Hi, we keep losing orders from small machine shops and college labs. Our catalogue sells them a motor, a drive and a bag of cables, and they have nobody to build a cabinet. I want one servo motor with the drive, position controller, holding brake and absolute position sensing in the same body. Bolt it on, plug it in, done. It's 400 W: 1.27 N m at 3000 rpm all day and 3.8 N m peak, on 230 V or 115 V mains, in shops that reach 40 °C. With the power off it must hold 2.5 N m and keep its position over at least 3,500 turns, with no battery to change. Belts pull 245 N across the middle of the shaft and up to 90 N along it. IP55 in use, and no fans or filters to look after.

It has to drop onto the usual 60 mm servo flange: 50 h7 pilot, four M5 on a 70 mm circle, 14 h6 shaft 30 mm long with a 5 x 25 mm key. Customers mount them at 66 mm pitch, over a bed 33 mm below the shaft. Keep it to 250 mm behind the flange, 155 mm high without the customer's plugs, and 3.2 kg. It takes our M16 x 0.75 power leads, one for mains and one for an outside braking resistor. It also takes our plug-in communication modules: 57 mm round recess, two M2.5 screws 38.6 mm apart, 20-pole plug at 2 mm pitch.

Figure on 5,000 a year and a works cost under 350 dollars. We're motor winders and assemblers. The only winding machine is a needle winder with a 1.4 mm needle, and final assembly is by hand at one bench, so nobody should have to plug things together blind.

# The design

**What the shaft and the mains ask for**

Rated output is 1.27 N m x 314 rad/s = 400 W, so the motor can drive the load directly, without gears. The belt's 245 N acts 24.5 mm ahead of the front bearing's centre, and the bearings stand 113 mm apart. The front one therefore carries 245 x 137.5 / 113 = 298 N and the rear one 53 N. The harder limits are room and heat: a drive, a brake and a 57 mm module recess have to fit a 66 mm pitch without a fan.

**Where the electronics go**

Everything in line behind the motor is the obvious layout. The encoder ends 155.5 mm behind the flange. Capacitors 45 mm long, then the 63.5 mm from control board to fin tips, would bring it to about 264 mm, over the 250 mm limit. The boards would also shrink to the motor's own section.

A flat box along the top of the motor would be shorter. It would cover one of the four sides through which the stator sheds its heat, and put the inverter on top of it.

I use a stepped body. The stator's sides stay uncovered. Behind it a 60 x 114 mm box rises above the shaft, and its narrow nose reaches forward over the rear motor casting to make room for the capacitors. The underside stays 30 mm below the shaft. Two boards stand across the axis behind the encoder, and the fins form the back. The body ends at 224.5 mm.

**A motor without a separate shell**

A stator pressed into an aluminium tube needs another part, bored to a press fit. The cost aim rules that out. The stack itself is the outside: 111 sheets of 0.5 mm M400-50A, 58.5 mm square, with corners relieved for the mounting screws. Sixteen of them are toothless rings that take the spigots of the end castings. Laser seams join the sheets, and four M3 x 80 screws clamp the stack between the castings. At about 1.5 kN each, friction holds 4 x 1500 N x 0.15 x 28 mm = 25 N m against the 3.8 N m peak.

Twelve teeth carry one coil each, which suits the needle winder. A 1.6 mm lane stays open between the two coils of a slot for the 1.4 mm needle. The rotor has ten neodymium poles, is 30 mm across and runs with a 0.5 mm gap. Its magnets are bonded to a turned steel core and held by a thin stainless band.

I estimate 0.41 N m/A hot. That asks for 3.1 A at rated torque and 9.3 A at peak. I allow 3.2 A and 10 A, or 14 A crest, against a 20 A power module and 16 A plugs.

**Shaft, bearings and brake**

The front bearing is a 6202, held both ways by a shoulder and retaining rings, so it takes the thrust. With 90 N of pull and 60 N from the wave washer, its equivalent load is 0.56 x 298 + 1.8 x 150 = 437 N. A 7.6 kN bearing then lasts (7600/437)³ million turns, about 29,000 h at 3000 rpm. The rear 6001 floats against the wave washer.

The shaft is C45. Its 14 mm run on through the seal and end 1.4 mm behind the flange face, because a 15 mm shoulder in front of the seal would take 4.5 of the 30 mm. A hub therefore has no stop. It is clamped, or held by a grub screw on the key, and goes on 26 mm at most, which leaves 1 mm to the pilot. At the inner end of the keyway an 11 mm circle of steel remains. Belt pull and peak torque together stress it to about 32 MPa, a tenth of its yield. Even tripled for the keyway's notch, that is 96 MPa, against a fatigue limit of about 250 MPa.

The brake sits between rotor and rear bearing, inside the rear casting. Springs close it, so it holds without power: 290 N x 2 faces x 16.25 mm x 0.35 = 3.3 N m. The encoder is a bought optical unit that counts 4096 turns with gear wheels, so it needs no battery.

**Getting the heat out of the drive**

The power module and the inner braking resistor are screwed to machined pads on the cover's finned wall. Thermally conductive silicone fills the room behind the rectifier and its neighbours. Fifty pins, up to 20 mm high, cool the wall. Pins let air pass in both directions, so they work with the box upright or on its side.

Four 470 µF, 200 V capacitors, two in series by two in parallel, smooth the bus. The braking resistors cut in at 380 V, which puts 190 V on each can. On 115 V a third mains contact feeds the capacitors' midpoint and doubles the voltage. A 115 V lead on 230 V would put 325 V on each can and could burst it, so a 10 A relay on the power board keeps that contact open. It closes only while the mains measures 90 to 132 V, and opens again when the mains goes. Doubled, 132 V gives 373 V on the bus; above 134 V the mains itself would switch on the braking resistors and burn them out.

**Four castings, and what they ask of the shape**

Front shield, rear housing, electronics housing and finned cover are die-cast in A380. At 5,000 a year this beats milling such hollow shapes from solid. The four weigh roughly 0.8 kg. Zinc is about 2.4 times as dense and would bring the motor to about 3.9 kg.

The walls are drafted, and the machined joint faces carry 0.5 mm of stock. The module recess opens across the draw and needs a slide. Paint covers the outside, while seats, threads and earth points stay bare.

Sheets are stamped, insulators and capacitor holder moulded in flame-retardant glass-filled nylon, and flat gaskets die-cut. The module bay's liner is moulded in polycarbonate, and the rubber saddle that fills the gap between box and motor in EPDM. Bearings, brake, encoder, connectors and seals are bought.

**Leads, and a cover that opens like a book**

Phase and brake leads run inside the rear casting and through sleeved openings in its end wall. All leads from motor and capacitors to the cover pass under the control board's lower edge, with slack. The cover can lie open behind the housing while the fitter connects earth, phases, capacitors and ribbon in plain sight. Service goes the same way: four screws, open, unplug, undo the earth screw. The silicone bonds the power board to the cover, so those two are replaced together. Whoever opens it could meet 380 V on the bus, which the capacitors' balancing resistors take about 3 minutes to bring below 60 V. A yellow label on top of the cover, where it can be seen even in a row of motors, therefore says to unplug the mains and wait 5 minutes before opening. Four changes named in the check below, a longer stack, a 24 V converter, thicker sides at the module recess and a better path for the rectifier's heat, are not in the model yet, and all four hold up its release.

The order is:
- Front shield with its bearing, then the rotor and the wound stator.
- Brake and rear bearing, then the rear casting and the tie screws.
- Electronics housing, encoder, capacitors and control board.
- The cover with its power board, then the module bay's liner, the key and the shipping sleeve.

**Check against the brief**

- 400 W, 1.27 N m at 3000 rpm: to be tested. I expect it at 25 °C on a 250 x 250 x 6 mm plate.
- The same at 40 °C: missed. I estimate about 85% of rated torque. Each phase has 19 m of 0.22 mm² wire, about 2.1 ohm hot, so the copper loses 3 x 3.2² x 2.1 = 65 W. The wire runs at 14.5 A/mm², the price of a short stack. The stack must grow into the 25.5 mm and 0.4 kg still free; its length and the rectifier's cooling have to be worked out. So does the capacitors' temperature: on 115 V each carries 2.4 A of ripple, all that it is rated for at 85 °C.
- 3.8 N m peak: to be tested. On 115 V I expect it only up to about 2000 rpm, a shortfall there. Will the buyer accept that, or should the capacitors and their nose grow?
- Holding 2.5 N m without power: met, 3.25 N m rated.
- 3,500 turns without a battery: met, 4096.
- 245 N across and 90 N along the shaft: met, by the figures above.
- IP55: to be tested. It holds only with a module in the bay and the mains plug on.
- No fan or filter: met.
- Flange, pilot, key, power leads and module: met, with 60 mm, 50 h7, four 5.5 mm holes on a 70 mm circle, 5 x 25 mm, two M16 x 0.75 receptacles, and a 57 mm recess with M2.5 posts 38.6 mm apart and 20 poles at 2 mm. On 115 V the mains lead must also bring neutral to the third contact, which the buyer has yet to confirm.
- 14 h6 over 30 mm: met, 14 mm thick from the tip to behind the flange face.
- Plug it in, done: missed in part. Controller and brake need a separate 24 V supply, about 0.58 A, through the module. A converter for 24 x 0.58 = 14 W, plus what the module itself draws, must be built in; its size, room and heat have to be worked out.
- 66 mm pitch: met for room, 60 mm wide. Whether motors 6 mm apart stay cool enough isn't shown; the longer stack has to be worked out for a row. Bed 33 mm below the shaft: met, 30 mm.
- 250 mm behind the flange: met as drawn, 224.5 mm; to be checked again with the longer stack and the converter. 155 mm high: met, 139 mm with the connector cap.
- 3.2 kg: met as drawn, 2.8 kg; to be checked again. Each millimetre of stack, with its copper and rotor, adds about 20 g, so 20 mm would use up the 0.4 kg before the converter is counted.
- Needle winding: to be tested. The needle has 0.1 mm on each side, and 40 turns nearly fill the room that its lane leaves.
- Nothing plugged together blind: met, all nine plugs go in before the cover closes.
- 350 dollars: not costed; the parts list, with longer stack and converter, has to be priced before release. The bare stack, the castings, the die-cut gaskets and the bought brake and encoder serve it.

Other weak spots: the 57 mm recess leaves a rim only about 1 mm thick at the housing's sides, which a dropped motor could dent; the sides must thicken there, into part of the 6 mm that the pitch leaves. The rectifier may reach 130 to 140 °C at rated load, too near the usual 150 °C limit, so it needs a better path to the fins. The module's signal lines have surge arrays, but a static discharge test still has to prove them.

design.py (build123d, millimetres) builds the pieces and their assembly, and ends with product, the parts list, where each made piece names the folder of its shop programs. Its other words: bodies: what moves as one, the first standing still; joins: how the copies of a body hold; joints: a tree, each at 0 in the pose drawn; after: joints that move first; loose: taken away before the rest moves; cables: drawn only; order: each copy with the way it comes from, and how far; show: about six seconds of the product at work; stands: false if it is held, hung or bolted down; mounted: what a wall, door or bench holds; yearly: how many are made in a year; spec: the ratings, loads, sizes and flows of such a product; drives: what moves each axis; tools: tool points with their payload. Part 1 of 3:

FILE: design.py
"""Integrated AC servo motor, 400 W, with holding brake and absolute multiturn encoder."""

import functools
import math

from build123d import *


# Pieces are drawn with Z along the shaft, from the flange face toward the fins, and Y up.
AXIS_HEIGHT = 30
STOCK = 0.5  # machining stock on the die castings
PITCH = {2: 0.4, 2.5: 0.45, 3: 0.5, 4: 0.7, 5: 0.8}  # ISO metric coarse
CLEAR = {2: 2.4, 2.5: 2.9, 3: 3.4, 4: 4.5}  # clearance holes
SHEET, SQUEEZED = 0.5, 0.4  # small flat gaskets, free and fitted
COVER_SHEET, COVER_SQUEEZED = 0.8, 0.6  # self-adhesive gasket, stuck on the cover round the land that stops it
MOTOR_SHEET, MOTOR_SQUEEZED, LAND_D = 1, 0.8, 51.6  # gasket against a cast face, round the land that stops it
LEAD_IN = 0.4
PILOT_PLAY, SPIGOT_PLAY, BEARING_SLIP = 0.01, 0.12, 0.01  # on the diameter

# Servo flange 60: pilot 50 h7, four holes for M5 on PCD 70, shaft 14 h6 x 30 with an ISO 773 key
FLANGE, FLANGE_T, FLANGE_CORNER = 60, 6, 4
PILOT_D, PILOT_H = 50, 3
PILOT_RECESS_ID, PILOT_RECESS_OD, PILOT_RECESS_DEEP = 38, 45, 1.5  # its inner edge leaves a wall round the seal
MOUNT_PCD, MOUNT_D, MOUNT_ROOM = 70, 5.5, 9.5  # room for an ISO 4762 M5 head
SHAFT_D, SHAFT_OUT, SHOULDER_AT = 14, 30, 1.4  # the 14 mm runs on through the seal; the shoulder leaves a land before the shaft ring's groove
KEY_W, KEY_L, KEY_SUNK, KEYWAY_W = 5, 25, 3, 4.98  # P9
KEY_START = 0.5 - SHAFT_OUT

# Motor section: a square whose corners are relieved for the mounting screws
MOTOR, FLAT, RELIEF, RELIEF_R, EDGE_R = 58.5, 17.5, 20.6, 5, 1.2
NECK_END, NECK_FLAT, NECK_RELIEF = 10, 19.8, 20.8
SHIELD_END, STACK_END, MOTOR_END = 19.5, 75, 128
MOTOR_DRAFT, CORE_DRAFT, POCKET_DRAFT, PIN_DRAFT, CAST_R = 0.7, 1.4, 3, 2, 0.8
TIE_R, TIE_ANGLE, TIE_L, TIE_NOTCH, TIE_SEAT, TIE_TAP = 30, 30, 80, 7, 3.2, 10
SPIGOT_D, SPIGOT_BORE, SPIGOT_H = 54.5, 52, 2.5

# Bearings 6202 and 6001, their seats, rings and seal
FRONT_BORE, FRONT_OD, FRONT_W, FRONT_AT = 15, 35, 11, 4
REAR_BORE, REAR_OD, REAR_W, REAR_AT = 12, 28, 8, 118.5
FRONT_BOSS_D, FRONT_BOSS_END, FRONT_BOSS_R, FRONT_LIP_D, FRONT_POCKET, FRONT_DRAFT = 41, 16.5, 2.5, 30, 3, 2.2
BORE_RING_T, BORE_GROOVE_D, BORE_GROOVE_W = 1.5, 37, 1.6  # DIN 472, 35 x 1.5
CLIP_T, CLIP_GROOVE_D, CLIP_GROOVE_W = 1, 14.3, 1.1  # DIN 471, 15 x 1
SEAL_W = 5
WAVE_H = 1
END_WALL, REAR_BOSS_D, REAR_LIP_D = 4, 34, 22
REAR_PILOT_D, REAR_PILOT_H = 37, 2.5
LEAD_SLOT_X, LEAD_SLOT_Y, LEAD_SLOT_W, LEAD_SLOT_H = -3.5, -21.3, 8, 4.6
SLEEVING_WALL, SLEEVING_L = 0.5, 10
MOTOR_EARTH_R, MOTOR_EARTH_ANGLE = 21.9, 292

# Stator: 12 slots with tooth coils; the stack is counted to its length within half a sheet
LAMINATION, RING_COUNT, CORE_STEEL = 0.5, 8, "electrical steel M400-50A"
SLOTS, STATOR_BORE, TOOTH_W, TOOTH_ROOT, TOOTH_NECK, TOOTH_TIP, SLOT_MOUTH = 12, 31, 4, 23.8, 16.8, 16.3, 2.2
STACK_LINE, STACK_LINE_D, STACK_LINE_DEEP = 8, 0.8, 0.2  # the two fine lines along each side take the weld seams
PEG_R, PEG_D, PEG_L = 25.8, 2, 2
LINER, FILM, CUFF = 0.25, 0.175, 2.5  # room for the liner, its film, and its creepage path beyond each end of the iron
COIL_IN, COIL_OUT, NEEDLE_LANE = 17.1, 23.5, 1.6  # the winding needle runs between the two coils of a slot
INSULATOR_D, INSULATOR_T, INSULATOR_H, COLLAR_D, COLLAR_WALL, HORN_W, HORN_H = SPIGOT_D - 0.3, 1, 7, 49.2, 1, 6.2, 5
CORE_START, CORE_END = SHIELD_END + RING_COUNT * LAMINATION, STACK_END - RING_COUNT * LAMINATION
CORE_L = CORE_END - CORE_START
CORE_COUNT = round(CORE_L / LAMINATION)

# Rotor: 10 poles
POLES, ROTOR_D, BAND_T, MAGNET_T, MAGNET_ARC, GLUE = 10, 30, 0.15, 2.5, 32, 0.08
MAGNET_OD = ROTOR_D - 2 * (BAND_T + GLUE)
CORE_D = MAGNET_OD - 2 * (MAGNET_T + GLUE)
SHAFT_COLLAR_D, CORE_SEAT_D, WAIST_D, BRAKE_NECK_D, STUB_D, STUB_END, STUB_FLAT = 20, 18, 17.5, 14.5, 8, 146, 0.5
CORE_GRIP, BEARING_GRIP = 0.022, 0.01  # interference on the diameter, between ground faces
CENTRE_THREAD, CENTRE_DEPTH, STUB_TAP = 5, 12, 7

# Spring-applied brake: 290 N of springs hold 3.25 Nm; the armature covers both poles of the magnet
BRAKE_D, BRAKE_SEAT, BRAKE_BODY, BRAKE_GAP, ARMATURE_T, DISC_T, BRAKE_PLATE_T = 49, 116, 18, 0.1, 4, 5, 2.5
BRAKE_FLAT, BRAKE_BORE, BRAKE_SPIGOT, DISC_D, DISC_WINDOW, LINING_PROUD = 20.5, 16, 1.5, 37, 28, 0.3
BRAKE_SCREW_R, BRAKE_SCREW_ANGLE, BRAKE_SCREW_L, BRAKE_BOLT_L, SPACER_D = 21.5, 90, 16, 16, 4.6
BRAKE_HEAD_D, BRAKE_HEAD_SUNK = 6, 3.2
BRAKE_COIL_ID, BRAKE_COIL_OD, BRAKE_COIL_H, BRAKE_COIL_SUNK = 26, 37, 14, 0.5
BRAKE_LEAD_ANGLE = 68
BRAKE_SPRINGS, BRAKE_SPRING_D, BRAKE_SPRING_WIRE, BRAKE_SPRING_SUNK = 6, 4.4, 0.8, 13
HUB_AT, HUB_L, HUB_SQUARE, HUB_D, HUB_KEY_L, HUB_LEAD_IN, HUB_GRIP = 83.5, 9.5, 22, 26.5, 8, 0.8, 0.02
BODY_AT = BRAKE_SEAT - BRAKE_BODY
ARMATURE_AT = BODY_AT - ARMATURE_T  # drawn released: the coil holds the armature against its springs
DISC_AT = ARMATURE_AT - BRAKE_GAP / 2 - DISC_T
PLATE_AT = DISC_AT - BRAKE_GAP / 2 - BRAKE_PLATE_T

# Geared multiturn encoder on a spring tether
ENCODER_D, ENCODER_AT, ENCODER_L, ENCODER_HUB_D, ENCODER_FLOOR, ENCODER_KEYHOLE = 36, 131.5, 24, 14, 2, 6.5
TETHER_T, TETHER_W, TETHER_R, TETHER_TIP = 0.15, 6, 22.3, 24.5
ENCODER_NOSE_D, ENCODER_NOSE_H = 18, 1  # the tether's leaves start on this nose, and are free to follow the shaft's end play

# Electronics housing
WIDTH, HEIGHT, BOX_Y = 60, 114, 27
BOX_FRONT, BOX_STEP, SEAM = 109, MOTOR_END, 171
SIDE_DRAFT, TOP_DRAFT, BOX_R, CHIN_R = 1, 1.5, 1.6, 1
BEVEL_L, BEVEL_W = 2.4, 3
WALL, ROOF, STEP_WALL = 3, 5.5, 3.5
NOSE_FRONT, NOSE_LEAN, NOSE_W, NOSE_TOP, NOSE_DRAFT, NOSE_R = 82, 10, 41, 79, 2, 1.3
SADDLE_TOP, SADDLE_W, SKIRT_Y, SKIRT_X, SADDLE_FOOT, SADDLE_HEM = 30.3, 21, 19.3, 24, 15.8, 25
SADDLE_PROUD, SKIRT_PROUD, SADDLE_SQUEEZE = 0.3, 0.7, 0.45
BAY_AT, BAY_D, BAY_LEDGE, BAY_BORE = 141.4, 57, 80.4, 51
BAY_FLOOR, RAIL_T, RAIL_X, RAIL_END, BAY_POST_X = 70, 4, 16.8, 148, 19.3
WINDOW_D, FIX_R, FIX_BOSS_D, FIX_L, FIX_TAP = 51, 23.5, 8, 10, 7.5
POST_Y, POST_SEAT, POST_BOSS_D, POST_BOSS_END, POST_HEX, POST_H, POST_THREAD = 64, 86, 9, 95, 5.5, 7, 8
LABEL_W, LABEL_H, LABEL_T, LABEL_AT, LABEL_Y = 15.5, 20.5, 0.1, 149.7, -0.2
WARNING_W, WARNING_L, WARNING_BEHIND = 6.2, 50, 14.1  # on the cover's top, behind the power connectors' middle

# Finned cover
COVER_AT, COVER_END, BODY_END = SEAM + COVER_SQUEEZED, 204.5, 224.5
COVER_CAST = SEAM - STOCK
COVER_MIDDLE = (COVER_CAST + COVER_END) / 2
COVER_DRAFT, COVER_ROOF, BACK_WALL, COVER_EDGE_R = 2, 4, 2.5, 0.5
CORNER_X, CORNER_Y, CORNER_WALL, COVER_SCREW_L, COVER_TAP = 24.8, 52, 3.4, 40, 7.5
LIP_T, LIP_H, LIP_PLAY = 1.6, 2, 0.15
FIN_DRAFT, FIN_CROWN, FIN_TIP_R, FIN_ROOT_R = 4.5, 520, 0.8, 1.2
FIN_ROWS = [(4.2, 7.8), (16.2, 19.8), (28.2, 31.7), (42.8, 47)]  # valleys between the rows, from the middle outward
FIN_COLUMNS = [(-2.7, 2.7), (7.8, 13.1), (19.5, 23.4)]  # valleys between the columns
SOCKET_AT, SOCKET_X, SOCKET_DRILLED = 186, 12.5, 11

# M16 x 0.75 flange receptacles
SOCKET_SQUARE, SOCKET_T, SOCKET_HOLES, SOCKET_D, SOCKET_BARREL, SOCKET_H = 20, 3, 16, 16.6, 15.5, 24
SOCKET_THREAD, SOCKET_PITCH, SOCKET_BORE, SOCKET_TAIL_D, SOCKET_TAIL, SOCKET_HOLE = 16, 0.75, 13.4, 13, 6, 13.5
SOCKET_BEAD_D, SOCKET_BEAD_H, SOCKET_CORNER = 17.4, 1.4, 1
CAP_D, CAP_H, CAP_NECK, CAP_FLUTES, CAP_FLUTE_W, CAP_FLUTE_DEEP = 19.8, 9.3, 2.2, 12, 2.2, 0.6

# Bus capacitors in the nose, two in series by two in parallel; they stand on their holder's floor
CAN_D, CAN_L, CAN_PITCH, CAN_Y, CAN_PLAY = 16.5, 45, 16.8, 51.5, 0.2  # size 16 x 45 over its sleeve
CANS = [(sx * CAN_PITCH / 2, CAN_Y + sy * CAN_PITCH / 2) for sy in (-1, 1) for sx in (-1, 1)]
CAN_LUGS, CAN_LUG_L, CAN_LUG_D = 7.5, 5, 0.8
BALANCE_D, BALANCE_L = 2.4, 6.3
HOLDER_AT, HOLDER_T, HOLDER_L, HOLDER_WALL, HOLDER_CUSP = 145, 2, 12, 1.2, 4
CAN_AT = HOLDER_AT - CAN_L

# Bay liner and its seals
CUP_FLOOR, CUP_WALL, CUP_H, BAY_POST_H = 1.8, 2.2, 10, 6
CUP_WINDOW_W, CUP_WINDOW_L = 21.2, 5.2
CORD, CORD_SEAT_D, CORD_SEAT_H = 1.5, 48.5, 1.4  # O-ring 47 x 1.5, squeezed between liner and housing
COLLAR_T, COLLAR_WEB, COLLAR_GRIP = 2, 3, 0.25

# Boards, each as seen on its part side: the control board lies in the housing and the power board in the cover, and they face each other
BOARD_T, BOARD_W, BOARD_R, BOARD_BOSS_D, BOARD_HOLE = 1.6, 50, 2, 7, 3.2
STANDOFF_L, STANDOFF_STUD, STANDOFF_TAP = 14, 8, 6
CONTROL_AT, CONTROL_BOTTOM, CONTROL_TOP = HOLDER_AT + HOLDER_T + STANDOFF_L, -20, 68.5  # the cover's leads pass under its edge
CONTROL_HOLE_X, CONTROL_HOLE_Y = 21.5, -9.5
CONTROL_NOTCH = (19, 14, 23)  # floor, bottom and top of the way for the encoder's and the brake's leads
POWER_AT, POWER_BOTTOM, POWER_TOP = 193.6, -18, 71.5
POWER_HOLES = [(-21, 67.5), (21, 67.5), (13, -21)]  # the second earths the mains filter
POWER_NOTCH = (20.5, 47.5, 55.5)  # way for the dump resistor's leads
TONGUE_LEFT, TONGUE_RIGHT, TONGUE_BOTTOM = -7, 17, -24.5  # carries the ribbon's header between the corner bosses
TOP_STUD, BOTTOM_STUD, BOTTOM_LUG_TURN = (0, 75.6), (-12, -22.5), -105  # earth screws in the cover, beside the power board
SINK_AT, PAD_T = 201.4, 0.25
SINK_PAD_L, SINK_PAD_W, SMALL_TAP, HOLDER_TAP, POST_TAP, SOCKET_TAP = 41, 18, 6.5, 7, 6.5, 5.6
MODULE_Y, MODULE_L, MODULE_W, MODULE_T, MODULE_HOLES, MODULE_ROWS, ACCESS_D = BOX_Y - 25, 36, 21, 3.1, 32, 27.3, 6.5
RESISTOR_Y, RESISTOR_L, RESISTOR_W, RESISTOR_T, RESISTOR_EAR = BOX_Y + 12, 39, 16, 3, 1
POTTING_LEFT, POTTING_RIGHT, POTTING_BOTTOM, POTTING_TOP, POTTING_R = -6.5, 24, 26, 63, 3  # in the cover, behind bridge, thermistor, choke and fuse
MODULE_PINS = {  # DIP 36 x 21: pin, place along its row
    **{k + 1: x for k, x in enumerate(1.778 * n for n in (9, 8, 6, 5, 3, 2, 0, -1, -2, -3, -4, -5, -6, -7, -8, -9))},
    17: -15.5, 18: -12.1, 19: -8.7, 20: -4, 21: 0.7, 22: 5.4, 23: 10.1, 24: 14.8}
# Plugs: (x, y, poles); each is coded to its own header
POWER_PITCH, POWER_PLUG_H, SIGNAL_PITCH, SIGNAL_PLUG_H, PLUG_GRIP = 5.08, 14, 2, 8, 0.04
MAINS_PLUG, DUMP_PLUG, MOTOR_PLUG, BUS_PLUG, RESISTOR_PLUG, DRIVE_PLUG = (-8.2, 66, 3), (8.2, 66, 3), (0.7, 23.5, 3), (16.4, 23.5, 3), (15.5, 39.7, 2), (0.7, -20.5, 6)
ENCODER_PLUG, BRAKE_PLUG, RIBBON_PLUG = (15, 5, 6), (12.5, 19, 2), (-DRIVE_PLUG[0], -16.8, 6)
RELAY, RELAY_W, RELAY_L, RELAY_H = (14.6, 52.8), 10.2, 18.2, 14.7  # on the power board, between the dump and the resistor plugs
MODULE_SOCKET_POLES, MODULE_SOCKET_H, MODULE_SOCKET_L, MODULE_SOCKET_OUT = 10, 4, 8.5, 2.6
MODULE_SOCKET_AT = CONTROL_AT - MODULE_SOCKET_H / 2

# Shipping sleeve
SLEEVE_WALL, SLEEVE_END, SLEEVE_L = 0.25, 3.5, 25.4


def tan(degrees):
    return math.tan(math.radians(degrees))


def polar(radius, degrees):
    return radius * math.cos(math.radians(degrees)), radius * math.sin(math.radians(degrees))


def station(z):
    return Plane.XY.offset(z)


def level(y):
    """A level plane that looks up; its own x is the station, its own y runs across."""
    return Plane(origin=(0, y, 0), x_dir=(0, 0, 1), z_dir=(0, 1, 0))


def side(x=0):
    """An upright plane along the shaft that looks toward -X; its own x is the station."""
    return Plane(origin=(x, 0, 0), x_dir=(0, 0, 1), z_dir=(-1, 0, 0))


def outline(points, plane=Plane.XY):
    """A sketch through (x, y) or (x, y, corner radius)."""
    with BuildSketch(plane) as sketch:
        with BuildLine():
            FilletPolyline(*[p[:2] for p in points], radius=[p[2] if len(p) > 2 else 0 for p in points], close=True)
        make_face()
    return sketch.sketch


def inset(corners, amount):
    """The same anticlockwise outline, moved inward."""
    moved = []
    for before, (x, y, radius), after in zip(corners[-1:] + corners[:-1], corners, corners[1:] + corners[:1]):
        a, b = (Vector(x, y) - Vector(*before[:2])).normalized(), (Vector(*after[:2]) - Vector(x, y)).normalized()
        shift = Vector(-a.Y - b.Y, a.X + b.X) * (amount / (1 + a.dot(b)))
        moved.append((x + shift.X, y + shift.Y, radius - math.copysign(1, a.cross(b).Z) * amount))
    return moved


def drafted(corners, z0, z1, draft):
    """The two ends of a loft that narrows from z0 to z1."""
    return [outline(corners, station(z0)), outline(inset(corners, abs(z1 - z0) * tan(draft)), station(z1))]


def half_section(points):
    """(diameter, z) corners of a round piece, to be revolved about Z."""
    return outline([(d / 2, *rest) for d, *rest in points], Plane.XZ)


def ring_section(inner, outer, z0, z1, edge=0.0):
    if not edge:
        return half_section([(inner, z0), (outer, z0), (outer, z1), (inner, z1)])
    return half_section([(inner + 2 * edge, z0), (outer - 2 * edge, z0), (outer, z0 + edge), (outer, z1 - edge),
                         (outer - 2 * edge, z1), (inner + 2 * edge, z1), (inner, z1 - edge), (inner, z0 + edge)])


def blind_hole(plane, thread, tapped):
    """A tapped hole that goes down from the plane: the thread, the drill's run-on and its point."""
    drill, drilled = thread - PITCH[thread], tapped + 2 * PITCH[thread]
    with BuildPart() as hole:
        revolve(half_section([(0, 1), (thread, 1), (thread, -tapped), (drill, -tapped), (drill, -drilled), (0, -drilled - drill / 2 * tan(20))]), Axis.Z)
    return plane.location * hole.part


def core_pin(plane, diameter, depth):
    """A cored hole that goes down from the plane."""
    with BuildPart() as pin:
        Cone(diameter / 2 - depth * tan(PIN_DRAFT), diameter / 2, depth, align=(Align.CENTER, Align.CENTER, Align.MAX))
    return plane.location * pin.part


def cast_spigot(diameter, face, tip):
    """Half section of a spigot with its stock and the fillet at its root."""
    under = face - math.copysign(1, tip - face)
    return half_section([(0, tip), (diameter + STOCK, tip), (diameter + 2 * STOCK, face, CAST_R), (diameter + 2 * STOCK + 1.7, face), (diameter + 2 * STOCK + 1.7, under), (0, under)])


def facing_front(x, y, z):
    return Plane(origin=(x, y, z), z_dir=(0, 0, -1))


def facing_rear(x, y, z):
    return Plane(origin=(x, y, z))


def mirrored(points):
    """A symmetric outline from its right half."""
    return points + [(-x, *rest) for x, *rest in reversed(points)]


def flipped(points):
    """Places on the power board as they lie in the cover."""
    return [(-x, y) for x, y in points]


def quartered(points):
    """An outline from the corners of its first quadrant."""
    turn = lambda x, y, k: [(x, y), (-y, x), (-x, -y), (y, -x)][k]
    return [(*turn(x, y, k), *rest) for k in range(4) for x, y, *rest in points]


TIES = [polar(TIE_R, TIE_ANGLE + 90 * k) for k in range(4)]
MOUNTS = [polar(MOUNT_PCD / 2, 45 + 90 * k) for k in range(4)]
FIXINGS = [polar(FIX_R, 45 + 90 * k) for k in range(4)]
BRAKE_SCREWS = [polar(BRAKE_SCREW_R, BRAKE_SCREW_ANGLE + 120 * k) for k in range(3)]
TETHERS = [(x, 0) for x in (-TETHER_R, TETHER_R)]
MOTOR_EARTH = polar(MOTOR_EARTH_R, MOTOR_EARTH_ANGLE)
BRAKE_LEADS = polar(BRAKE_SCREW_R, BRAKE_LEAD_ANGLE)
PEGS = [polar(PEG_R, 90 * k) for k in range(4)]
CORNERS = [(sx * CORNER_X, BOX_Y + sy * CORNER_Y) for sx, sy in ((1, 1), (-1, 1), (-1, -1), (1, -1))]
HOLDER_SCREWS, CONTROL_BOSSES = ([(x, y) for x in (-CONTROL_HOLE_X, CONTROL_HOLE_X)] for y in (CAN_Y, CONTROL_HOLE_Y))
CONTROL_HOLES = HOLDER_SCREWS + CONTROL_BOSSES
COVER_BOSSES = flipped([*POWER_HOLES, BOTTOM_STUD, TOP_STUD])
SINK_SCREWS = [(x, y) for y in (MODULE_Y, RESISTOR_Y) for x in (-MODULE_HOLES / 2, MODULE_HOLES / 2)]
SOCKET_SCREWS = [(sx * SOCKET_HOLES / 2, sy * SOCKET_HOLES / 2) for sx in (-1, 1) for sy in (-1, 1)]
MOTOR_CORNERS = quartered([(MOTOR / 2, FLAT, EDGE_R), (RELIEF, RELIEF, RELIEF_R), (FLAT, MOTOR / 2, EDGE_R)])


# ---------------------------------------------------------------- motor castings
def reliefs(flat, apex, z):
    """The four corner reliefs as they are at the stator."""
    reach = 4 * (MOTOR / 2 - apex)
    lean = reach * (flat - apex) / (MOTOR / 2 - apex)
    corner = outline([(apex + reach, apex + lean), (apex + reach, apex + reach), (apex + lean, apex + reach), (apex, apex, RELIEF_R)])
    with BuildSketch(station(z)) as sketch:
        with PolarLocations(0, 4):
            add(corner)
    return sketch.sketch


@functools.cache
def front_shield_casting():
    rear, draft = SHIELD_END + STOCK, math.degrees(math.atan((FLANGE - MOTOR) / 2 / SHIELD_END))
    pocket = (rear + SPIGOT_H - FRONT_POCKET) * tan(FRONT_DRAFT)
    with BuildPart() as casting:
        with BuildSketch(station(-STOCK)):
            RectangleRounded(FLANGE + 2 * STOCK * tan(draft), FLANGE + 2 * STOCK * tan(draft), FLANGE_CORNER)
        extrude(amount=rear + STOCK, taper=draft)
        extrude(reliefs(NECK_FLAT, NECK_RELIEF, rear), amount=FLANGE_T - rear, taper=TOP_DRAFT, mode=Mode.SUBTRACT)
        ears = casting.faces().filter_by(Plane.XY).filter_by_position(Axis.Z, FLANGE_T - STOCK, FLANGE_T + STOCK)
        fillet([e for e in ears.edges() if max(abs(e.center().X), abs(e.center().Y)) > (FLANGE - FLANGE_CORNER) / 2], CAST_R)
        extrude(reliefs(FLAT, RELIEF, rear), amount=NECK_END - rear, taper=TOP_DRAFT, mode=Mode.SUBTRACT)
        add([core_pin(facing_rear(x, y, NECK_END + STOCK), MOUNT_ROOM, NECK_END + STOCK - FLANGE_T) for x, y in MOUNTS], mode=Mode.SUBTRACT)
        revolve(cast_spigot(PILOT_D, -STOCK, -PILOT_H), Axis.Z)
        recess, lean = PILOT_RECESS_DEEP - PILOT_H, 2 * PILOT_RECESS_DEEP * tan(10)
        revolve(half_section([(PILOT_RECESS_ID, -PILOT_H), (PILOT_RECESS_OD, -PILOT_H), (PILOT_RECESS_OD - lean, recess, CAST_R), (PILOT_RECESS_ID + lean, recess, CAST_R)]), Axis.Z, mode=Mode.SUBTRACT)
        revolve(cast_spigot(SPIGOT_D, rear, rear + SPIGOT_H), Axis.Z)
        add([core_pin(facing_rear(s * x, y, rear), 3, 12) for x, y in TIES for s in (-1, 1)], mode=Mode.SUBTRACT)  # the thick corners are cored
        # room for the end turns, round the bearing boss
        revolve(half_section([(0, rear + SPIGOT_H), (0, FRONT_BOSS_END), (FRONT_BOSS_D, FRONT_BOSS_END, FRONT_BOSS_R),
                              (FRONT_BOSS_D + 2 * (FRONT_BOSS_END - FRONT_POCKET) * tan(POCKET_DRAFT), FRONT_POCKET, 1),
                              (SPIGOT_BORE - 2 * pocket, FRONT_POCKET, 1), (SPIGOT_BORE, rear + SPIGOT_H)]), Axis.Z, mode=Mode.SUBTRACT)
        # cored bearing bore
        floor = FRONT_AT + FRONT_W - STOCK
        revolve(half_section([(0, -PILOT_H), (FRONT_OD - STOCK, -PILOT_H), (FRONT_OD - STOCK - 2 * (floor + PILOT_H) * tan(2), floor, 0.8),
                              (FRONT_LIP_D - STOCK, floor), (FRONT_LIP_D - 2 * STOCK, FRONT_BOSS_END), (0, FRONT_BOSS_END)]), Axis.Z, mode=Mode.SUBTRACT)
    return casting.part


def make_front_shield():
    shoulder, groove, tip = FRONT_AT + FRONT_W, FRONT_AT - BORE_GROOVE_W, SHIELD_END + SPIGOT_H
    pilot, spigot, far = PILOT_D - PILOT_PLAY, SPIGOT_D - SPIGOT_PLAY, 2 * FLANGE
    with BuildPart() as shield:
        add(front_shield_casting())
        revolve(half_section([(pilot - 4 * LEAD_IN, -PILOT_H - LEAD_IN), (far, -PILOT_H - LEAD_IN), (far, 0), (pilot, 0), (pilot, LEAD_IN - PILOT_H)]), Axis.Z, mode=Mode.SUBTRACT)
        revolve(half_section([(0, -PILOT_H), (FRONT_OD + 2 * LEAD_IN, -PILOT_H), (FRONT_OD, LEAD_IN - PILOT_H), (FRONT_OD, groove), (BORE_GROOVE_D, groove),
                              (BORE_GROOVE_D, FRONT_AT), (FRONT_OD, FRONT_AT), (FRONT_OD, shoulder), (FRONT_LIP_D, shoulder), (FRONT_LIP_D, tip), (0, tip)]), Axis.Z, mode=Mode.SUBTRACT)
        revolve(half_section([(0, tip), (spigot - 2 * LEAD_IN, tip), (spigot, tip - LEAD_IN), (spigot, SHIELD_END), (far, SHIELD_END), (far, tip + 1), (0, tip + 1)]), Axis.Z, mode=Mode.SUBTRACT)
        with Locations(*MOUNTS):
            Hole(MOUNT_D / 2)
        with Locations(*TIES):
            Hole(CLEAR[3] / 2)
        with BuildSketch():  # notches for the tie screws' heads
            with PolarLocations(0, 4):
                with Locations((TIES[0][0] + TIE_NOTCH / 2, TIES[0][1])):
                    SlotCenterToCenter(TIE_NOTCH, TIE_NOTCH)
        extrude(amount=TIE_SEAT, mode=Mode.SUBTRACT)
    return shield.part


@functools.cache
def motor_body(start, end):
    """The drafted outside of the rear motor housing."""
    with BuildPart() as body:
        extrude(outline(MOTOR_CORNERS, station(start)), amount=end - start, dir=(0, 0, 1), taper=MOTOR_DRAFT)
    return body.part


def rear_core_pins():
    """Leads for the four screws, and pockets in the two thickest corners."""
    rear = MOTOR_END + STOCK
    return [core_pin(facing_rear(x, y, rear), 3, FIX_TAP) for x, y in FIXINGS] + [core_pin(facing_rear(x, 14.2, rear), 3.6, 10) for x in (-23.8, 23.8)]


@functools.cache
def rear_housing_casting():
    front, rear, floor = STACK_END - STOCK, MOTOR_END + STOCK, MOTOR_END - END_WALL
    mouth, seat_end, tip = front - SPIGOT_H, REAR_AT + REAR_W + WAVE_H - STOCK, MOTOR_END + REAR_PILOT_H
    with BuildPart() as casting:
        add(motor_body(front, rear))
        revolve(cast_spigot(SPIGOT_D, front, mouth), Axis.Z)
        revolve(cast_spigot(REAR_PILOT_D, rear, tip), Axis.Z)
        # room for end turns and brake, with the bearing boss on its floor
        revolve(half_section([(0, mouth), (SPIGOT_BORE, mouth), (SPIGOT_BORE - 2 * (floor - mouth) * tan(CORE_DRAFT), floor, 1),
                              (REAR_BOSS_D + 1, floor, 1), (REAR_BOSS_D, BRAKE_SEAT), (0, BRAKE_SEAT)]), Axis.Z, mode=Mode.SUBTRACT)
        with BuildSketch(station(floor + STOCK)):  # bosses for the brake and for the electronics housing
            with PolarLocations(BRAKE_SCREW_R, 3, BRAKE_SCREW_ANGLE):
                SlotOverall(12, FIX_BOSS_D - 1)
            with Locations(*FIXINGS):
                Circle(FIX_BOSS_D / 2)
        extrude(amount=BRAKE_SEAT - floor - STOCK, taper=POCKET_DRAFT)
        revolve(half_section([(0, BRAKE_SEAT), (REAR_OD - STOCK, BRAKE_SEAT), (REAR_OD - STOCK - 2 * (seat_end - BRAKE_SEAT) * tan(POCKET_DRAFT), seat_end, 0.8),
                              (REAR_LIP_D, seat_end), (REAR_LIP_D - STOCK, tip), (0, tip)]), Axis.Z, mode=Mode.SUBTRACT)
        with BuildSketch(station(floor - 2)):  # one way for the phase leads and one for the brake's
            with Locations((LEAD_SLOT_X, LEAD_SLOT_Y)):
                SlotOverall(LEAD_SLOT_W, LEAD_SLOT_H)
            with Locations(BRAKE_LEADS):
                Circle(LEAD_SLOT_H / 2)
        extrude(amount=END_WALL + STOCK + 2, taper=POCKET_DRAFT, mode=Mode.SUBTRACT)
        add(rear_core_pins(), mode=Mode.SUBTRACT)
    return casting.part


def make_rear_housing():
    tip, boss, seat_end = STACK_END - SPIGOT_H, MOTOR_END + REAR_PILOT_H, REAR_AT + REAR_W + WAVE_H
    spigot, pilot, bore, far = SPIGOT_D - SPIGOT_PLAY, REAR_PILOT_D - SPIGOT_PLAY, REAR_OD + BEARING_SLIP, 2 * FLANGE
    with BuildPart() as housing:
        add(rear_housing_casting())
        revolve(half_section([(0, tip - 1), (far, tip - 1), (far, STACK_END), (spigot, STACK_END), (spigot, tip + LEAD_IN), (spigot - 2 * LEAD_IN, tip), (0, tip)]), Axis.Z, mode=Mode.SUBTRACT)
        revolve(half_section([(pilot, MOTOR_END), (far, MOTOR_END), (far, boss + LEAD_IN), (pilot - 4 * LEAD_IN, boss + LEAD_IN), (pilot, boss - LEAD_IN)]), Axis.Z, mode=Mode.SUBTRACT)
        revolve(ring_section(LAND_D, far, MOTOR_END - MOTOR_SQUEEZED, MOTOR_END), Axis.Z, mode=Mode.SUBTRACT)  # the gasket's seat
        revolve(half_section([(0, BRAKE_SEAT), (bore + 2 * LEAD_IN, BRAKE_SEAT), (bore, BRAKE_SEAT + LEAD_IN), (bore, seat_end), (0, seat_end)]), Axis.Z, mode=Mode.SUBTRACT)
        add([blind_hole(facing_front(x, y, STACK_END), 3, TIE_TAP) for x, y in TIES], mode=Mode.SUBTRACT)
        add([blind_hole(facing_rear(x, y, MOTOR_END), 4, FIX_TAP) for x, y in FIXINGS], mode=Mode.SUBTRACT)
        with BuildSketch(station(MOTOR_END)):
            with Locations(*BRAKE_SCREWS):
                Circle(CLEAR[3] / 2)
            with Locations(MOTOR_EARTH):
                Circle(3 / 2)
            with Locations(*TETHERS):
                Circle(2.5 / 2)
        extrude(amount=BRAKE_SEAT - MOTOR_END, mode=Mode.SUBTRACT)
        with BuildSketch(station(MOTOR_END)):  # the brake's screws lie under the electronics housing
            with Locations(*BRAKE_SCREWS):
                Circle(BRAKE_HEAD_D / 2)
        extrude(amount=-BRAKE_HEAD_SUNK, mode=Mode.SUBTRACT)
    return housing.part


# ---------------------------------------------------------------- stator
def in_slot(radius, across):
    """A point given on the tooth that lies along X, seen from the middle of the slot beside it."""
    point = Vector(radius, across).rotate(Axis.Z, -180 / SLOTS)
    return point.X, point.Y


def slot_corners(inset=0.0):
    """The winding room of a slot that lies along X, from one tooth's neck round to the next."""
    flank = [in_slot(TOOTH_NECK + inset, TOOTH_W / 2 + inset), in_slot(TOOTH_ROOT - inset, TOOTH_W / 2 + inset)]
    return [*flank, ((TOOTH_ROOT - inset) / math.cos(math.pi / SLOTS), 0), *[(x, -y) for x, y in reversed(flank)]]


SLOT_PUNCH = [(STATOR_BORE / 2 - 1, -SLOT_MOUTH / 2), (TOOTH_TIP, -SLOT_MOUTH / 2), *[(x, y, 0.25) for x, y in slot_corners()], (TOOTH_TIP, SLOT_MOUTH / 2), (STATOR_BORE / 2 - 1, SLOT_MOUTH / 2)]
STACK_LINES = quartered([((MOTOR + STACK_LINE_D) / 2 - STACK_LINE_DEEP, y) for y in (-STACK_LINE, STACK_LINE)])


def stack_outline():
    with BuildSketch() as sketch:
        add(outline(MOTOR_CORNERS))
        with Locations(*STACK_LINES):
            Circle(STACK_LINE_D / 2, mode=Mode.SUBTRACT)
        with Locations(*TIES):
            Circle(CLEAR[3] / 2, mode=Mode.SUBTRACT)
    return sketch.sketch


def make_lamination():
    with BuildPart() as lamination:
        with BuildSketch():
            add(stack_outline())
            Circle(STATOR_BORE / 2, mode=Mode.SUBTRACT)
            with PolarLocations(0, SLOTS, 180 / SLOTS):
                add(outline(SLOT_PUNCH), mode=Mode.SUBTRACT)
            with Locations(*PEGS):
                Circle(PEG_D / 2, mode=Mode.SUBTRACT)
        extrude(amount=LAMINATION)
    return lamination.part


def make_end_lamination():
    """The toothless ends of the stack take the shields' spigots."""
    with BuildPart() as lamination:
        with BuildSketch():
            add(stack_outline())
            Circle(SPIGOT_D / 2, mode=Mode.SUBTRACT)
        extrude(amount=LAMINATION)
    return lamination.part


# ---------------------------------------------------------------- electronics housing
def box_half(z):
    """Half width and half height of the housing or the cover at a station."""
    if z <= SEAM:
        return WIDTH / 2 - (SEAM - z) * tan(SIDE_DRAFT), HEIGHT / 2 - (SEAM - z) * tan(TOP_DRAFT)
    fall = (z - COVER_AT) * tan(COVER_DRAFT)
    return WIDTH / 2 - fall, HEIGHT / 2 - fall


def rectangle(z, half_width, bottom, top):
    return outline(mirrored([(half_width, bottom), (half_width, top)]), station(z))


def box_section(z):
    x, y = box_half(z)
    return rectangle(z, x, BOX_Y - y, BOX_Y + y)


def room_corners():
    """The housing's inside at the seam, with a screw boss in each corner."""
    x, top, bottom, boss = WIDTH / 2 - WALL, BOX_Y + HEIGHT / 2 - ROOF, BOX_Y - HEIGHT / 2 + WALL, CORNER_WALL
    high, low, knee = BOX_Y + CORNER_Y - boss, BOX_Y - CORNER_Y + boss, CORNER_X - boss * tan(22.5)
    return mirrored([(CORNER_X - boss, bottom, 2), (CORNER_X - boss, low, 3.2), (x, low, 2), (x, high, 2), (knee, high, boss), (knee - top + high, top, 2)])


def cover_corners():
    """The cover's inside at the seam; its bosses are fuller by the lips."""
    x, top, bottom, boss = WIDTH / 2 - WALL, BOX_Y + HEIGHT / 2 - COVER_ROOF, BOX_Y - HEIGHT / 2 + WALL, CORNER_WALL + LIP_PLAY + LIP_T
    high, low, socket_screw = BOX_Y + CORNER_Y - boss, BOX_Y - CORNER_Y + boss, SOCKET_X + SOCKET_HOLES / 2 - 2.2
    return mirrored([(CORNER_X - boss, bottom, 2), (CORNER_X - boss, low, 4.5), (x, low, 2), (x, high, 2), (socket_screw, high, 3), (socket_screw, top, 2)])


def saddle_section(z):
    """What the motor and its gasket take out of the housing's front."""
    grow = (BOX_STEP - z) * tan(TOP_DRAFT)
    return outline(mirrored([(WIDTH, -HEIGHT / 2), (WIDTH, SKIRT_Y + grow), (SKIRT_X + grow, SKIRT_Y + grow, 2.5), (SADDLE_W + grow, SADDLE_TOP + grow, 2)]), station(z))


def nose_face(y):
    return NOSE_FRONT + (y - SADDLE_TOP) * tan(NOSE_LEAN)


def nose_section(z, wall=0.0):
    fall = (BOX_FRONT - z) * tan(NOSE_DRAFT)
    return rectangle(z, NOSE_W / 2 - fall - wall, SADDLE_TOP + (BOX_STEP - z) * tan(TOP_DRAFT) + WALL + 0.2 if wall else SKIRT_Y, NOSE_TOP - fall - wall)


def nose_plane(wall=0.0):
    return Plane(origin=(0, SADDLE_TOP, NOSE_FRONT + wall), z_dir=(0, -tan(NOSE_LEAN), 1))


def long_edges(shape):
    return [e for e in shape.edges() if abs((e @ 1 - e @ 0).normalized().Z) > 0.9]


@functools.cache
def box_body(rear):
    """The housing's outside with its nose, before the saddle is cut."""
    x, y = box_half(BOX_FRONT)
    with BuildPart() as nose:
        loft([nose_section(NOSE_FRONT - 5), nose_section(BOX_FRONT + 1)], ruled=True)
        split(bisect_by=nose_plane())
        fillet([e for e in nose.edges() if e.center().Y > SKIRT_Y + 1 and e.center().Z < BOX_FRONT], NOSE_R)
    with BuildPart() as body:
        lean = rear - SEAM
        loft([box_section(BOX_FRONT), rectangle(rear, WIDTH / 2 + lean * tan(SIDE_DRAFT), BOX_Y - HEIGHT / 2 - lean * tan(TOP_DRAFT), BOX_Y + HEIGHT / 2 + lean * tan(TOP_DRAFT))], ruled=True)
        fillet(long_edges(body), BOX_R)
        for s in (-1, 1):  # bevels round the front
            extrude(outline([(BOX_FRONT, s * (x - BEVEL_W)), (BOX_FRONT + 2 * BEVEL_L, s * (x + BEVEL_W)), (BOX_FRONT, s * (x + BEVEL_W))], level(0)), amount=HEIGHT, both=True, mode=Mode.SUBTRACT)
        top = BOX_Y + y
        extrude(outline([(BOX_FRONT, top - BEVEL_W), (BOX_FRONT + 2 * BEVEL_L, top + BEVEL_W), (BOX_FRONT, top + BEVEL_W)], side()), amount=WIDTH, both=True, mode=Mode.SUBTRACT)
        add(nose.part)
        for s in (-1, 1):  # blends at the nose's root
            blend = outline([(BOX_FRONT + 1, s * (NOSE_W / 2 - 1)), (BOX_FRONT + 1, s * (NOSE_W / 2 + NOSE_R + 0.2)), (BOX_FRONT, s * (NOSE_W / 2 + NOSE_R + 0.2)), (BOX_FRONT, s * NOSE_W / 2, NOSE_R),
                             (BOX_FRONT - 2, s * (NOSE_W / 2 - 2 * tan(NOSE_DRAFT))), (BOX_FRONT - 2, s * (NOSE_W / 2 - 1))], level(SKIRT_Y))
            extrude(blend, amount=NOSE_TOP - NOSE_R - SKIRT_Y, dir=(0, 1, 0))
    return body.part


def window_section(z):
    """The opening to the motor: four lugs reach in to its pilot."""
    with BuildSketch(station(z)) as sketch:
        Circle(WINDOW_D / 2)
        with PolarLocations(FIX_R, 4, 45):
            Rectangle(2 * FIX_R - REAR_PILOT_D + 3, FIX_BOSS_D + 1, mode=Mode.SUBTRACT)
        Circle(REAR_PILOT_D / 2 - STOCK)
        fillet([v for v in sketch.vertices() if math.hypot(v.X, v.Y) > FIX_R], 1.2)
    return sketch.sketch


@functools.cache
def housing_room():
    """All that the core forms."""
    front, step, rear = BOX_FRONT + WALL, BOX_STEP + STEP_WALL, SEAM + STOCK
    floor = SADDLE_TOP + WALL + (BOX_STEP - front) * tan(TOP_DRAFT)
    with BuildPart() as nose:
        loft([nose_section(NOSE_FRONT, WALL - 0.3), nose_section(front + 1, WALL - 0.3)], ruled=True)
        split(bisect_by=nose_plane(WALL))
        fillet([e for e in nose.edges() if e.center().Z < front], 1.5)
        with BuildSketch(station(NOSE_FRONT)):  # boss behind the earth post
            with Locations((0, POST_Y)):
                Circle(POST_BOSS_D / 2 - 0.5)
        extrude(amount=POST_BOSS_END - NOSE_FRONT, taper=POCKET_DRAFT, mode=Mode.SUBTRACT)
    with BuildPart() as room:
        loft(drafted(room_corners(), rear, front, CORE_DRAFT), ruled=True)
        fillet(room.faces().sort_by(Axis.Z)[0].edges(), 0.5)
        extrude(rectangle(front, WIDTH, -HEIGHT / 2, floor), amount=step - front, dir=(0, 0, 1), taper=TOP_DRAFT, mode=Mode.SUBTRACT)
        add(nose.part)
        rail = RAIL_END - NOSE_FRONT
        with BuildSketch(station(NOSE_FRONT)):  # rails under the bay liner
            with Locations(*[(s * (RAIL_X + 7), BAY_FLOOR - RAIL_T / 2) for s in (-1, 1)]):
                RectangleRounded(14 + 2 * rail * tan(CORE_DRAFT), RAIL_T + STOCK + 2 * rail * tan(CORE_DRAFT), 1.8)
        extrude(amount=rail, taper=CORE_DRAFT, mode=Mode.SUBTRACT)
        extrude(window_section(step), amount=STEP_WALL + STOCK, dir=(0, 0, -1), taper=POCKET_DRAFT)
        for places, foot, tip in ((HOLDER_SCREWS, NOSE_FRONT, HOLDER_AT), (CONTROL_BOSSES, BOX_STEP - 1, CONTROL_AT)):  # ribs for the capacitor holder and the control board
            with BuildSketch(station(foot)):
                with Locations(*[(x + math.copysign(3, x), y) for x, y in places]):
                    SlotCenterToCenter(6, BOARD_BOSS_D + 2 * (tip - foot) * tan(CORE_DRAFT))
            extrude(amount=tip - foot, taper=CORE_DRAFT, mode=Mode.SUBTRACT)
    return room.part


@functools.cache
def bay_plug():
    """The bay as its slide casts it."""
    top, ledge, low = BOX_Y + HEIGHT / 2 + 1, BAY_LEDGE + STOCK, BOX_Y + CORNER_Y - CORNER_WALL - 2.5
    with BuildPart() as plug:
        revolve(half_section([(0, top), (BAY_D - STOCK, top), (BAY_D - 2 * STOCK, ledge), (BAY_BORE - STOCK, ledge), (BAY_BORE - 3 * STOCK, low), (0, low)]), Axis.Z)
    return level(0).location * Pos(BAY_AT, 0) * plug.part

@functools.cache
def housing_outside():
    with BuildPart() as body:
        add(box_body(SEAM + STOCK))
        loft([saddle_section(NOSE_FRONT - 6), saddle_section(BOX_STEP)], ruled=True, mode=Mode.SUBTRACT)
        chin, under = (BOX_Y - box_half(z)[1] for z in (BOX_STEP, BOX_STEP + 2 * CHIN_R))  # blend along the lower front edge
        extrude(outline([(BOX_STEP, chin + 2 * CHIN_R), (BOX_STEP - 1, chin + 2 * CHIN_R), (BOX_STEP - 1, under - 1), (BOX_STEP + 2 * CHIN_R, under - 1),
                         (BOX_STEP + 2 * CHIN_R, under), (BOX_STEP, chin, CHIN_R)], side()), amount=WIDTH, both=True, mode=Mode.SUBTRACT)
        with BuildSketch(station(nose_face(POST_Y + POST_BOSS_D))):  # seat of the earth post
            with Locations((0, POST_Y)):
                Circle(POST_BOSS_D / 2 + 0.2)
        extrude(amount=POST_SEAT - nose_face(POST_Y + POST_BOSS_D), taper=POCKET_DRAFT)
    return body.part


@functools.cache
def housing_casting():
    with BuildPart() as casting:
        add(housing_outside())
        add(housing_room(), mode=Mode.SUBTRACT)
        add(bay_plug(), mode=Mode.SUBTRACT)
    return casting.part


def make_electronics_housing():
    top = BOX_Y + HEIGHT / 2 + 1
    with BuildPart() as housing:
        add(housing_casting())
        split(bisect_by=station(SEAM), keep=Keep.BOTTOM)
        revolve(half_section([(0, BOX_STEP - 1), (REAR_PILOT_D, BOX_STEP - 1), (REAR_PILOT_D, BOX_STEP + STEP_WALL + 1), (0, BOX_STEP + STEP_WALL + 1)]), Axis.Z, mode=Mode.SUBTRACT)
        with BuildSketch(station(BOX_STEP)):
            with Locations(*FIXINGS):
                Circle(CLEAR[4] / 2)
        extrude(amount=STEP_WALL, mode=Mode.SUBTRACT)
        for diameter, floor in ((BAY_D, BAY_LEDGE), (BAY_BORE, BAY_FLOOR)):
            with BuildSketch(level(floor)):
                with Locations((BAY_AT, 0)):
                    Circle(diameter / 2)
            extrude(amount=top - floor, mode=Mode.SUBTRACT)
        with BuildSketch(level(BAY_FLOOR)):
            with Locations((BAY_AT, -BAY_POST_X), (BAY_AT, BAY_POST_X)):
                Circle(2.5 / 2)
        extrude(amount=-RAIL_T - 2, mode=Mode.SUBTRACT)
        add([blind_hole(facing_rear(x, y, SEAM), 4, COVER_TAP) for x, y in CORNERS], mode=Mode.SUBTRACT)
        add([blind_hole(facing_rear(x, y, HOLDER_AT), 3, HOLDER_TAP) for x, y in HOLDER_SCREWS], mode=Mode.SUBTRACT)
        add([blind_hole(facing_rear(x, y, CONTROL_AT), 3, SMALL_TAP) for x, y in CONTROL_BOSSES], mode=Mode.SUBTRACT)
        add(blind_hole(facing_front(0, POST_Y, POST_SEAT), 3, POST_TAP), mode=Mode.SUBTRACT)
    return housing.part


def hem_section():
    """Under the nose the gasket ends high on the motor; it runs down where the housing widens."""
    return outline([(NOSE_FRONT - 1, SADDLE_HEM + 0.6), (BOX_FRONT - 1.5, SADDLE_HEM - 0.6, 1), (BOX_FRONT + BEVEL_L, SADDLE_FOOT - 0.5), (NOSE_FRONT - 1, SADDLE_FOOT - 0.5)], side())


def make_nose_gasket():
    """A rubber saddle that fills the gap between motor and housing; it is drawn free, a little into the housing."""
    root, corner, rear = NOSE_W / 2 + SADDLE_PROUD, box_half(BOX_FRONT + BEVEL_L)[0] + SKIRT_PROUD, box_half(BOX_STEP)[0] + SKIRT_PROUD
    tip = root - (BOX_FRONT - NOSE_FRONT) * tan(NOSE_DRAFT)
    plan = [(NOSE_FRONT, tip, NOSE_R), (BOX_FRONT - SADDLE_PROUD, root, NOSE_R), (BOX_FRONT - SADDLE_PROUD, corner - BEVEL_W), (BOX_FRONT + BEVEL_L, corner), (BOX_STEP, rear)]
    with BuildPart() as gasket:
        extrude(outline(plan + [(z, -x, *r) for z, x, *r in reversed(plan)], level(SADDLE_FOOT)), amount=HEIGHT / 2, dir=(0, 1, 0))
        loft([Pos(0, SADDLE_SQUEEZE) * saddle_section(z) for z in (NOSE_FRONT - 6, BOX_STEP + 1)], ruled=True, mode=Mode.INTERSECT)
        add(motor_body(STACK_END - STOCK, BOX_STEP + 1), mode=Mode.SUBTRACT)
        extrude(hem_section(), amount=WIDTH, both=True, mode=Mode.SUBTRACT)
    return gasket.part


# ---------------------------------------------------------------- finned cover
def comb(valleys, half):
    """Pins as seen from one side: (station, across) corners, with the valleys given from the middle outward."""
    tip = lambda across: BODY_END - across**2 / (2 * FIN_CROWN) * (half > WIDTH / 2)
    lean = lambda across: (tip(across) - COVER_END) * tan(FIN_DRAFT)
    corners = []
    for low, high in valleys:
        if low > 0:
            corners += [(tip(low), low - lean(low), FIN_TIP_R), (COVER_END, low, FIN_ROOT_R)]
        corners += [(COVER_END, high, FIN_ROOT_R), (tip(high), high + lean(high), FIN_TIP_R)]
    corners += [(tip(half), half - lean(half), FIN_TIP_R), (COVER_END, half), (COVER_END - 1, half - 1)]
    return corners + [(z, -across, *r) for z, across, *r in reversed(corners)]


@functools.cache
def cover_outside():
    x, y = (half - COVER_EDGE_R - 0.05 for half in box_half(COVER_END))
    with BuildPart() as fins:
        extrude(outline([(z, BOX_Y + across, *r) for z, across, *r in comb(FIN_ROWS, y)], side()), amount=WIDTH, both=True)
        extrude(outline(comb(FIN_COLUMNS, x), level(BOX_Y)), amount=HEIGHT, both=True, mode=Mode.INTERSECT)
        with BuildSketch(station(COVER_END - 2)):  # the corners stay free for the screws
            with Locations(*[(sx * (sum(FIN_COLUMNS[-1]) / 2 + 10), BOX_Y + sy * (sum(FIN_ROWS[-1]) / 2 + 10)) for sx in (-1, 1) for sy in (-1, 1)]):
                Rectangle(20, 20)
        extrude(amount=BODY_END - COVER_END + 3, mode=Mode.SUBTRACT)
    with BuildPart() as body:
        grow = (COVER_AT - COVER_CAST) * tan(COVER_DRAFT)
        loft([rectangle(COVER_CAST, WIDTH / 2 + grow, BOX_Y - HEIGHT / 2 - grow, BOX_Y + HEIGHT / 2 + grow), box_section(COVER_END)], ruled=True)
        fillet(long_edges(body), BOX_R)
        fillet(body.faces().sort_by(Axis.Z)[-1].edges(), COVER_EDGE_R)
        add(fins.part)
        add([core_pin(facing_rear(x, y, COVER_END), 4.1, COVER_END - COVER_MIDDLE) for x, y in CORNERS], mode=Mode.SUBTRACT)
    return body.part


@functools.cache
def cover_room():
    """All that the core forms."""
    front, floor = COVER_AT - LIP_H, COVER_END - BACK_WALL
    with BuildPart() as room:
        loft(drafted(cover_corners(), front, floor, COVER_DRAFT), ruled=True)
        fillet(room.faces().sort_by(Axis.Z)[-1].edges(), CAST_R)
        with BuildSketch(station(floor)):  # bosses for the power board and the earth screws, tied to the walls
            with Locations(*[(x + math.copysign(3, x), y) for x, y in COVER_BOSSES[:2]]):
                SlotCenterToCenter(6, BOARD_BOSS_D)
            with Locations(*[(x, y + math.copysign(3, y)) for x, y in COVER_BOSSES[2:]]):
                SlotCenterToCenter(6, BOARD_BOSS_D + 1, rotation=90)
        extrude(amount=POWER_AT - floor, taper=POCKET_DRAFT, mode=Mode.SUBTRACT)
        with BuildSketch(station(floor)):  # pads for the power module and the dump resistor
            with Locations((0, MODULE_Y), (0, RESISTOR_Y)):
                RectangleRounded(SINK_PAD_L, SINK_PAD_W, 2)
        extrude(amount=SINK_AT - STOCK - floor, taper=10, mode=Mode.SUBTRACT)
        add([core_pin(facing_front(x, y, COVER_CAST), 4.1, COVER_MIDDLE - COVER_CAST) for x, y in CORNERS])
    return room.part


def cover_lips():
    """What the core leaves of this plug are lips at the corner bosses, which pilot in the housing."""
    with BuildPart() as lips:
        extrude(outline(inset(room_corners(), LIP_PLAY), station(COVER_AT - LIP_H)), amount=LIP_H, dir=(0, 0, 1))
    return lips.part


@functools.cache
def cover_casting():
    with BuildPart() as casting:
        add(cover_outside())
        add(cover_lips())
        add(cover_room(), mode=Mode.SUBTRACT)
    return casting.part


def socket_plane(x):
    """The seat of a power connector on the cover's sloping top; its own x runs to the rear."""
    return Plane(origin=(x, BOX_Y + box_half(SOCKET_AT)[1], SOCKET_AT), x_dir=(0, -tan(COVER_DRAFT), 1), z_dir=(0, 1, tan(COVER_DRAFT)))


def make_finned_cover():
    with BuildPart() as cover:
        add(cover_casting())
        # round the lips, lands bear on the housing: they stop the squeeze and carry the earth; outside them lies the gasket
        for z, island in ((SEAM, room_corners()), (COVER_AT, COVER_GASKET_WINDOW)):
            with BuildSketch(station(z)):
                Rectangle(3 * WIDTH, 3 * HEIGHT)
                add(outline(inset(island, LIP_PLAY)), mode=Mode.SUBTRACT)
            extrude(amount=-LIP_H, mode=Mode.SUBTRACT)
        with BuildSketch(station(SINK_AT)):
            with Locations((0, MODULE_Y), (0, RESISTOR_Y)):
                RectangleRounded(SINK_PAD_L + 1, SINK_PAD_W + 1, 2)
        extrude(amount=-1, mode=Mode.SUBTRACT)
        with BuildSketch(station(SEAM)):
            with Locations(*CORNERS):
                Circle(CLEAR[4] / 2)
        extrude(amount=COVER_END - SEAM, mode=Mode.SUBTRACT)
        add([blind_hole(facing_front(x, y, POWER_AT), 3, SMALL_TAP) for x, y in COVER_BOSSES], mode=Mode.SUBTRACT)
        add([blind_hole(facing_front(x, y, SINK_AT), 3, SMALL_TAP) for x, y in SINK_SCREWS], mode=Mode.SUBTRACT)
        for x in (-SOCKET_X, SOCKET_X):
            with BuildSketch(socket_plane(x).offset(1)):
                Circle(SOCKET_HOLE / 2)
            extrude(amount=-SOCKET_DRILLED - 1, mode=Mode.SUBTRACT)
            add([blind_hole(Plane(socket_plane(x).location * Pos(u, v)), 2, SOCKET_TAP) for u, v in SOCKET_SCREWS], mode=Mode.SUBTRACT)
    return cover.part


# ---------------------------------------------------------------- windings
def make_insulator():
    """Fills the room between the liners' cuffs on one end of the teeth; horns keep the coils in, and a collar shields them from the castings."""
    lean, tip, wall = (INSULATOR_H - INSULATOR_T) * tan(0.6), STATOR_BORE / 2 + 0.2, COLLAR_D + 2 * COLLAR_WALL
    with BuildPart() as insulator:
        revolve(half_section([(COLLAR_D, 0), (INSULATOR_D, 0), (INSULATOR_D, INSULATOR_T), (wall + 2 * lean, INSULATOR_T), (wall, INSULATOR_H), (COLLAR_D + 2 * lean, INSULATOR_H)]), Axis.Z)
        with BuildSketch():
            with PolarLocations((tip + COLLAR_D / 2 + 1) / 2, SLOTS):
                Rectangle(COLLAR_D / 2 - tip, TOOTH_W)
        extrude(amount=CUFF)
        with BuildSketch():
            with PolarLocations((tip + TOOTH_NECK) / 2, SLOTS):
                Rectangle(TOOTH_NECK - tip, HORN_W)
        extrude(amount=HORN_H, taper=0.6)
        with BuildSketch():
            with Locations(*PEGS):
                Circle(PEG_D / 2 - 0.1)
        extrude(amount=-PEG_L, taper=3)
    return insulator.part


def coil_side(radius):
    """Thickness of the winding beside the tooth."""
    return radius * tan(180 / SLOTS) - NEEDLE_LANE / 2 / math.cos(math.pi / SLOTS) - TOOTH_W / 2 - LINER


def liner_face(away):
    """The film's way round both coils of a slot, at a distance from them."""
    lane = [in_slot(radius, TOOTH_W / 2 + LINER + coil_side(radius) + away / math.cos(math.pi / SLOTS)) for radius in (COIL_OUT - 0.5, COIL_IN - away)]
    flap = [*lane, in_slot(COIL_IN - away, TOOTH_W / 2 + LINER - away)]
    return [*flap, *slot_corners(LINER - away)[1:-1], *[(x, -y) for x, y in reversed(flap)]]


def make_slot_liner():
    """Folded film. Its flaps stand out of the slot's mouth for winding, and are then tucked up the needle's lane: they cover the tooth shoes and part the phases."""
    outer = liner_face(FILM)
    with BuildPart() as liner:
        extrude(outline([outer[0], *[(x, y, FILM) for x, y in outer[1:-1]], outer[-1], *reversed(liner_face(0))]), amount=CORE_L + 2 * CUFF, dir=(0, 0, 1))
    return liner.part


def make_coil():
    """Round the tooth that lies along X, about the stack's middle."""
    width, length = TOOTH_W + 2 * LINER, CORE_L + 2 * CUFF
    with BuildPart() as coil:
        for radius in (COIL_IN, COIL_OUT):
            with BuildSketch(Plane.YZ.offset(radius)):
                RectangleRounded(width + 2 * coil_side(radius), length + 2 * coil_side(radius), coil_side(radius))
        loft(ruled=True)
        Box(2 * MOTOR, width, length, mode=Mode.SUBTRACT)
    return coil.part


# ---------------------------------------------------------------- rotor
HUB_END = HUB_AT + HUB_L
SHAFT_STEPS = [  # (diameter, to station), from the tip
    (SHAFT_D - 0.005, SHOULDER_AT), (FRONT_BORE + BEARING_GRIP, FRONT_AT + FRONT_W), (SHAFT_COLLAR_D, CORE_START), (CORE_SEAT_D + CORE_GRIP, CORE_END),
    (WAIST_D, HUB_AT), (FRONT_BORE + HUB_GRIP, HUB_END + 0.5), (BRAKE_NECK_D, REAR_AT), (REAR_BORE + BEARING_GRIP, REAR_AT + REAR_W + 0.5), (STUB_D - 0.01, STUB_END)]
CLIP_GROOVE_AT = FRONT_AT - CLIP_GROOVE_W
KEYWAYS = [(KEY_START, KEY_L, SHAFT_D), (HUB_AT + (HUB_L - HUB_KEY_L) / 2, HUB_KEY_L, FRONT_BORE)]
ENCODER_HUB_AT, STUB_FLAT_L, STUB_PLAY = ENCODER_AT + 0.5, 7, 0.02


def shaft_corners(steps=SHAFT_STEPS):
    """(diameter, z) along the shaft; each step that takes a part has a lead-in."""
    corners, start, before = [], -SHAFT_OUT, 0
    for k, (diameter, end) in enumerate(steps):
        after = steps[k + 1][0] if k + 1 < len(steps) else 0
        rise, fall = (step if step < 1.5 * LEAD_IN else LEAD_IN for step in ((diameter - before) / 2, (diameter - after) / 2))
        corners += [(diameter - 2 * rise, start), (diameter, start + LEAD_IN)] if rise > 0 else [(diameter, start)]
        corners += [(diameter, end - LEAD_IN), (diameter - 2 * fall, end)] if fall > 0 else [(diameter, end)]
        start, before = end, diameter
    return [c for k, c in enumerate(corners) if k == 0 or math.dist(c, corners[k - 1]) > 1e-6]


def key_plane(z, length, diameter):
    """The floor of a keyway; the keys look along +X."""
    return Plane(origin=(diameter / 2 - KEY_SUNK, 0, z + length / 2), x_dir=(0, 0, 1), z_dir=(1, 0, 0))
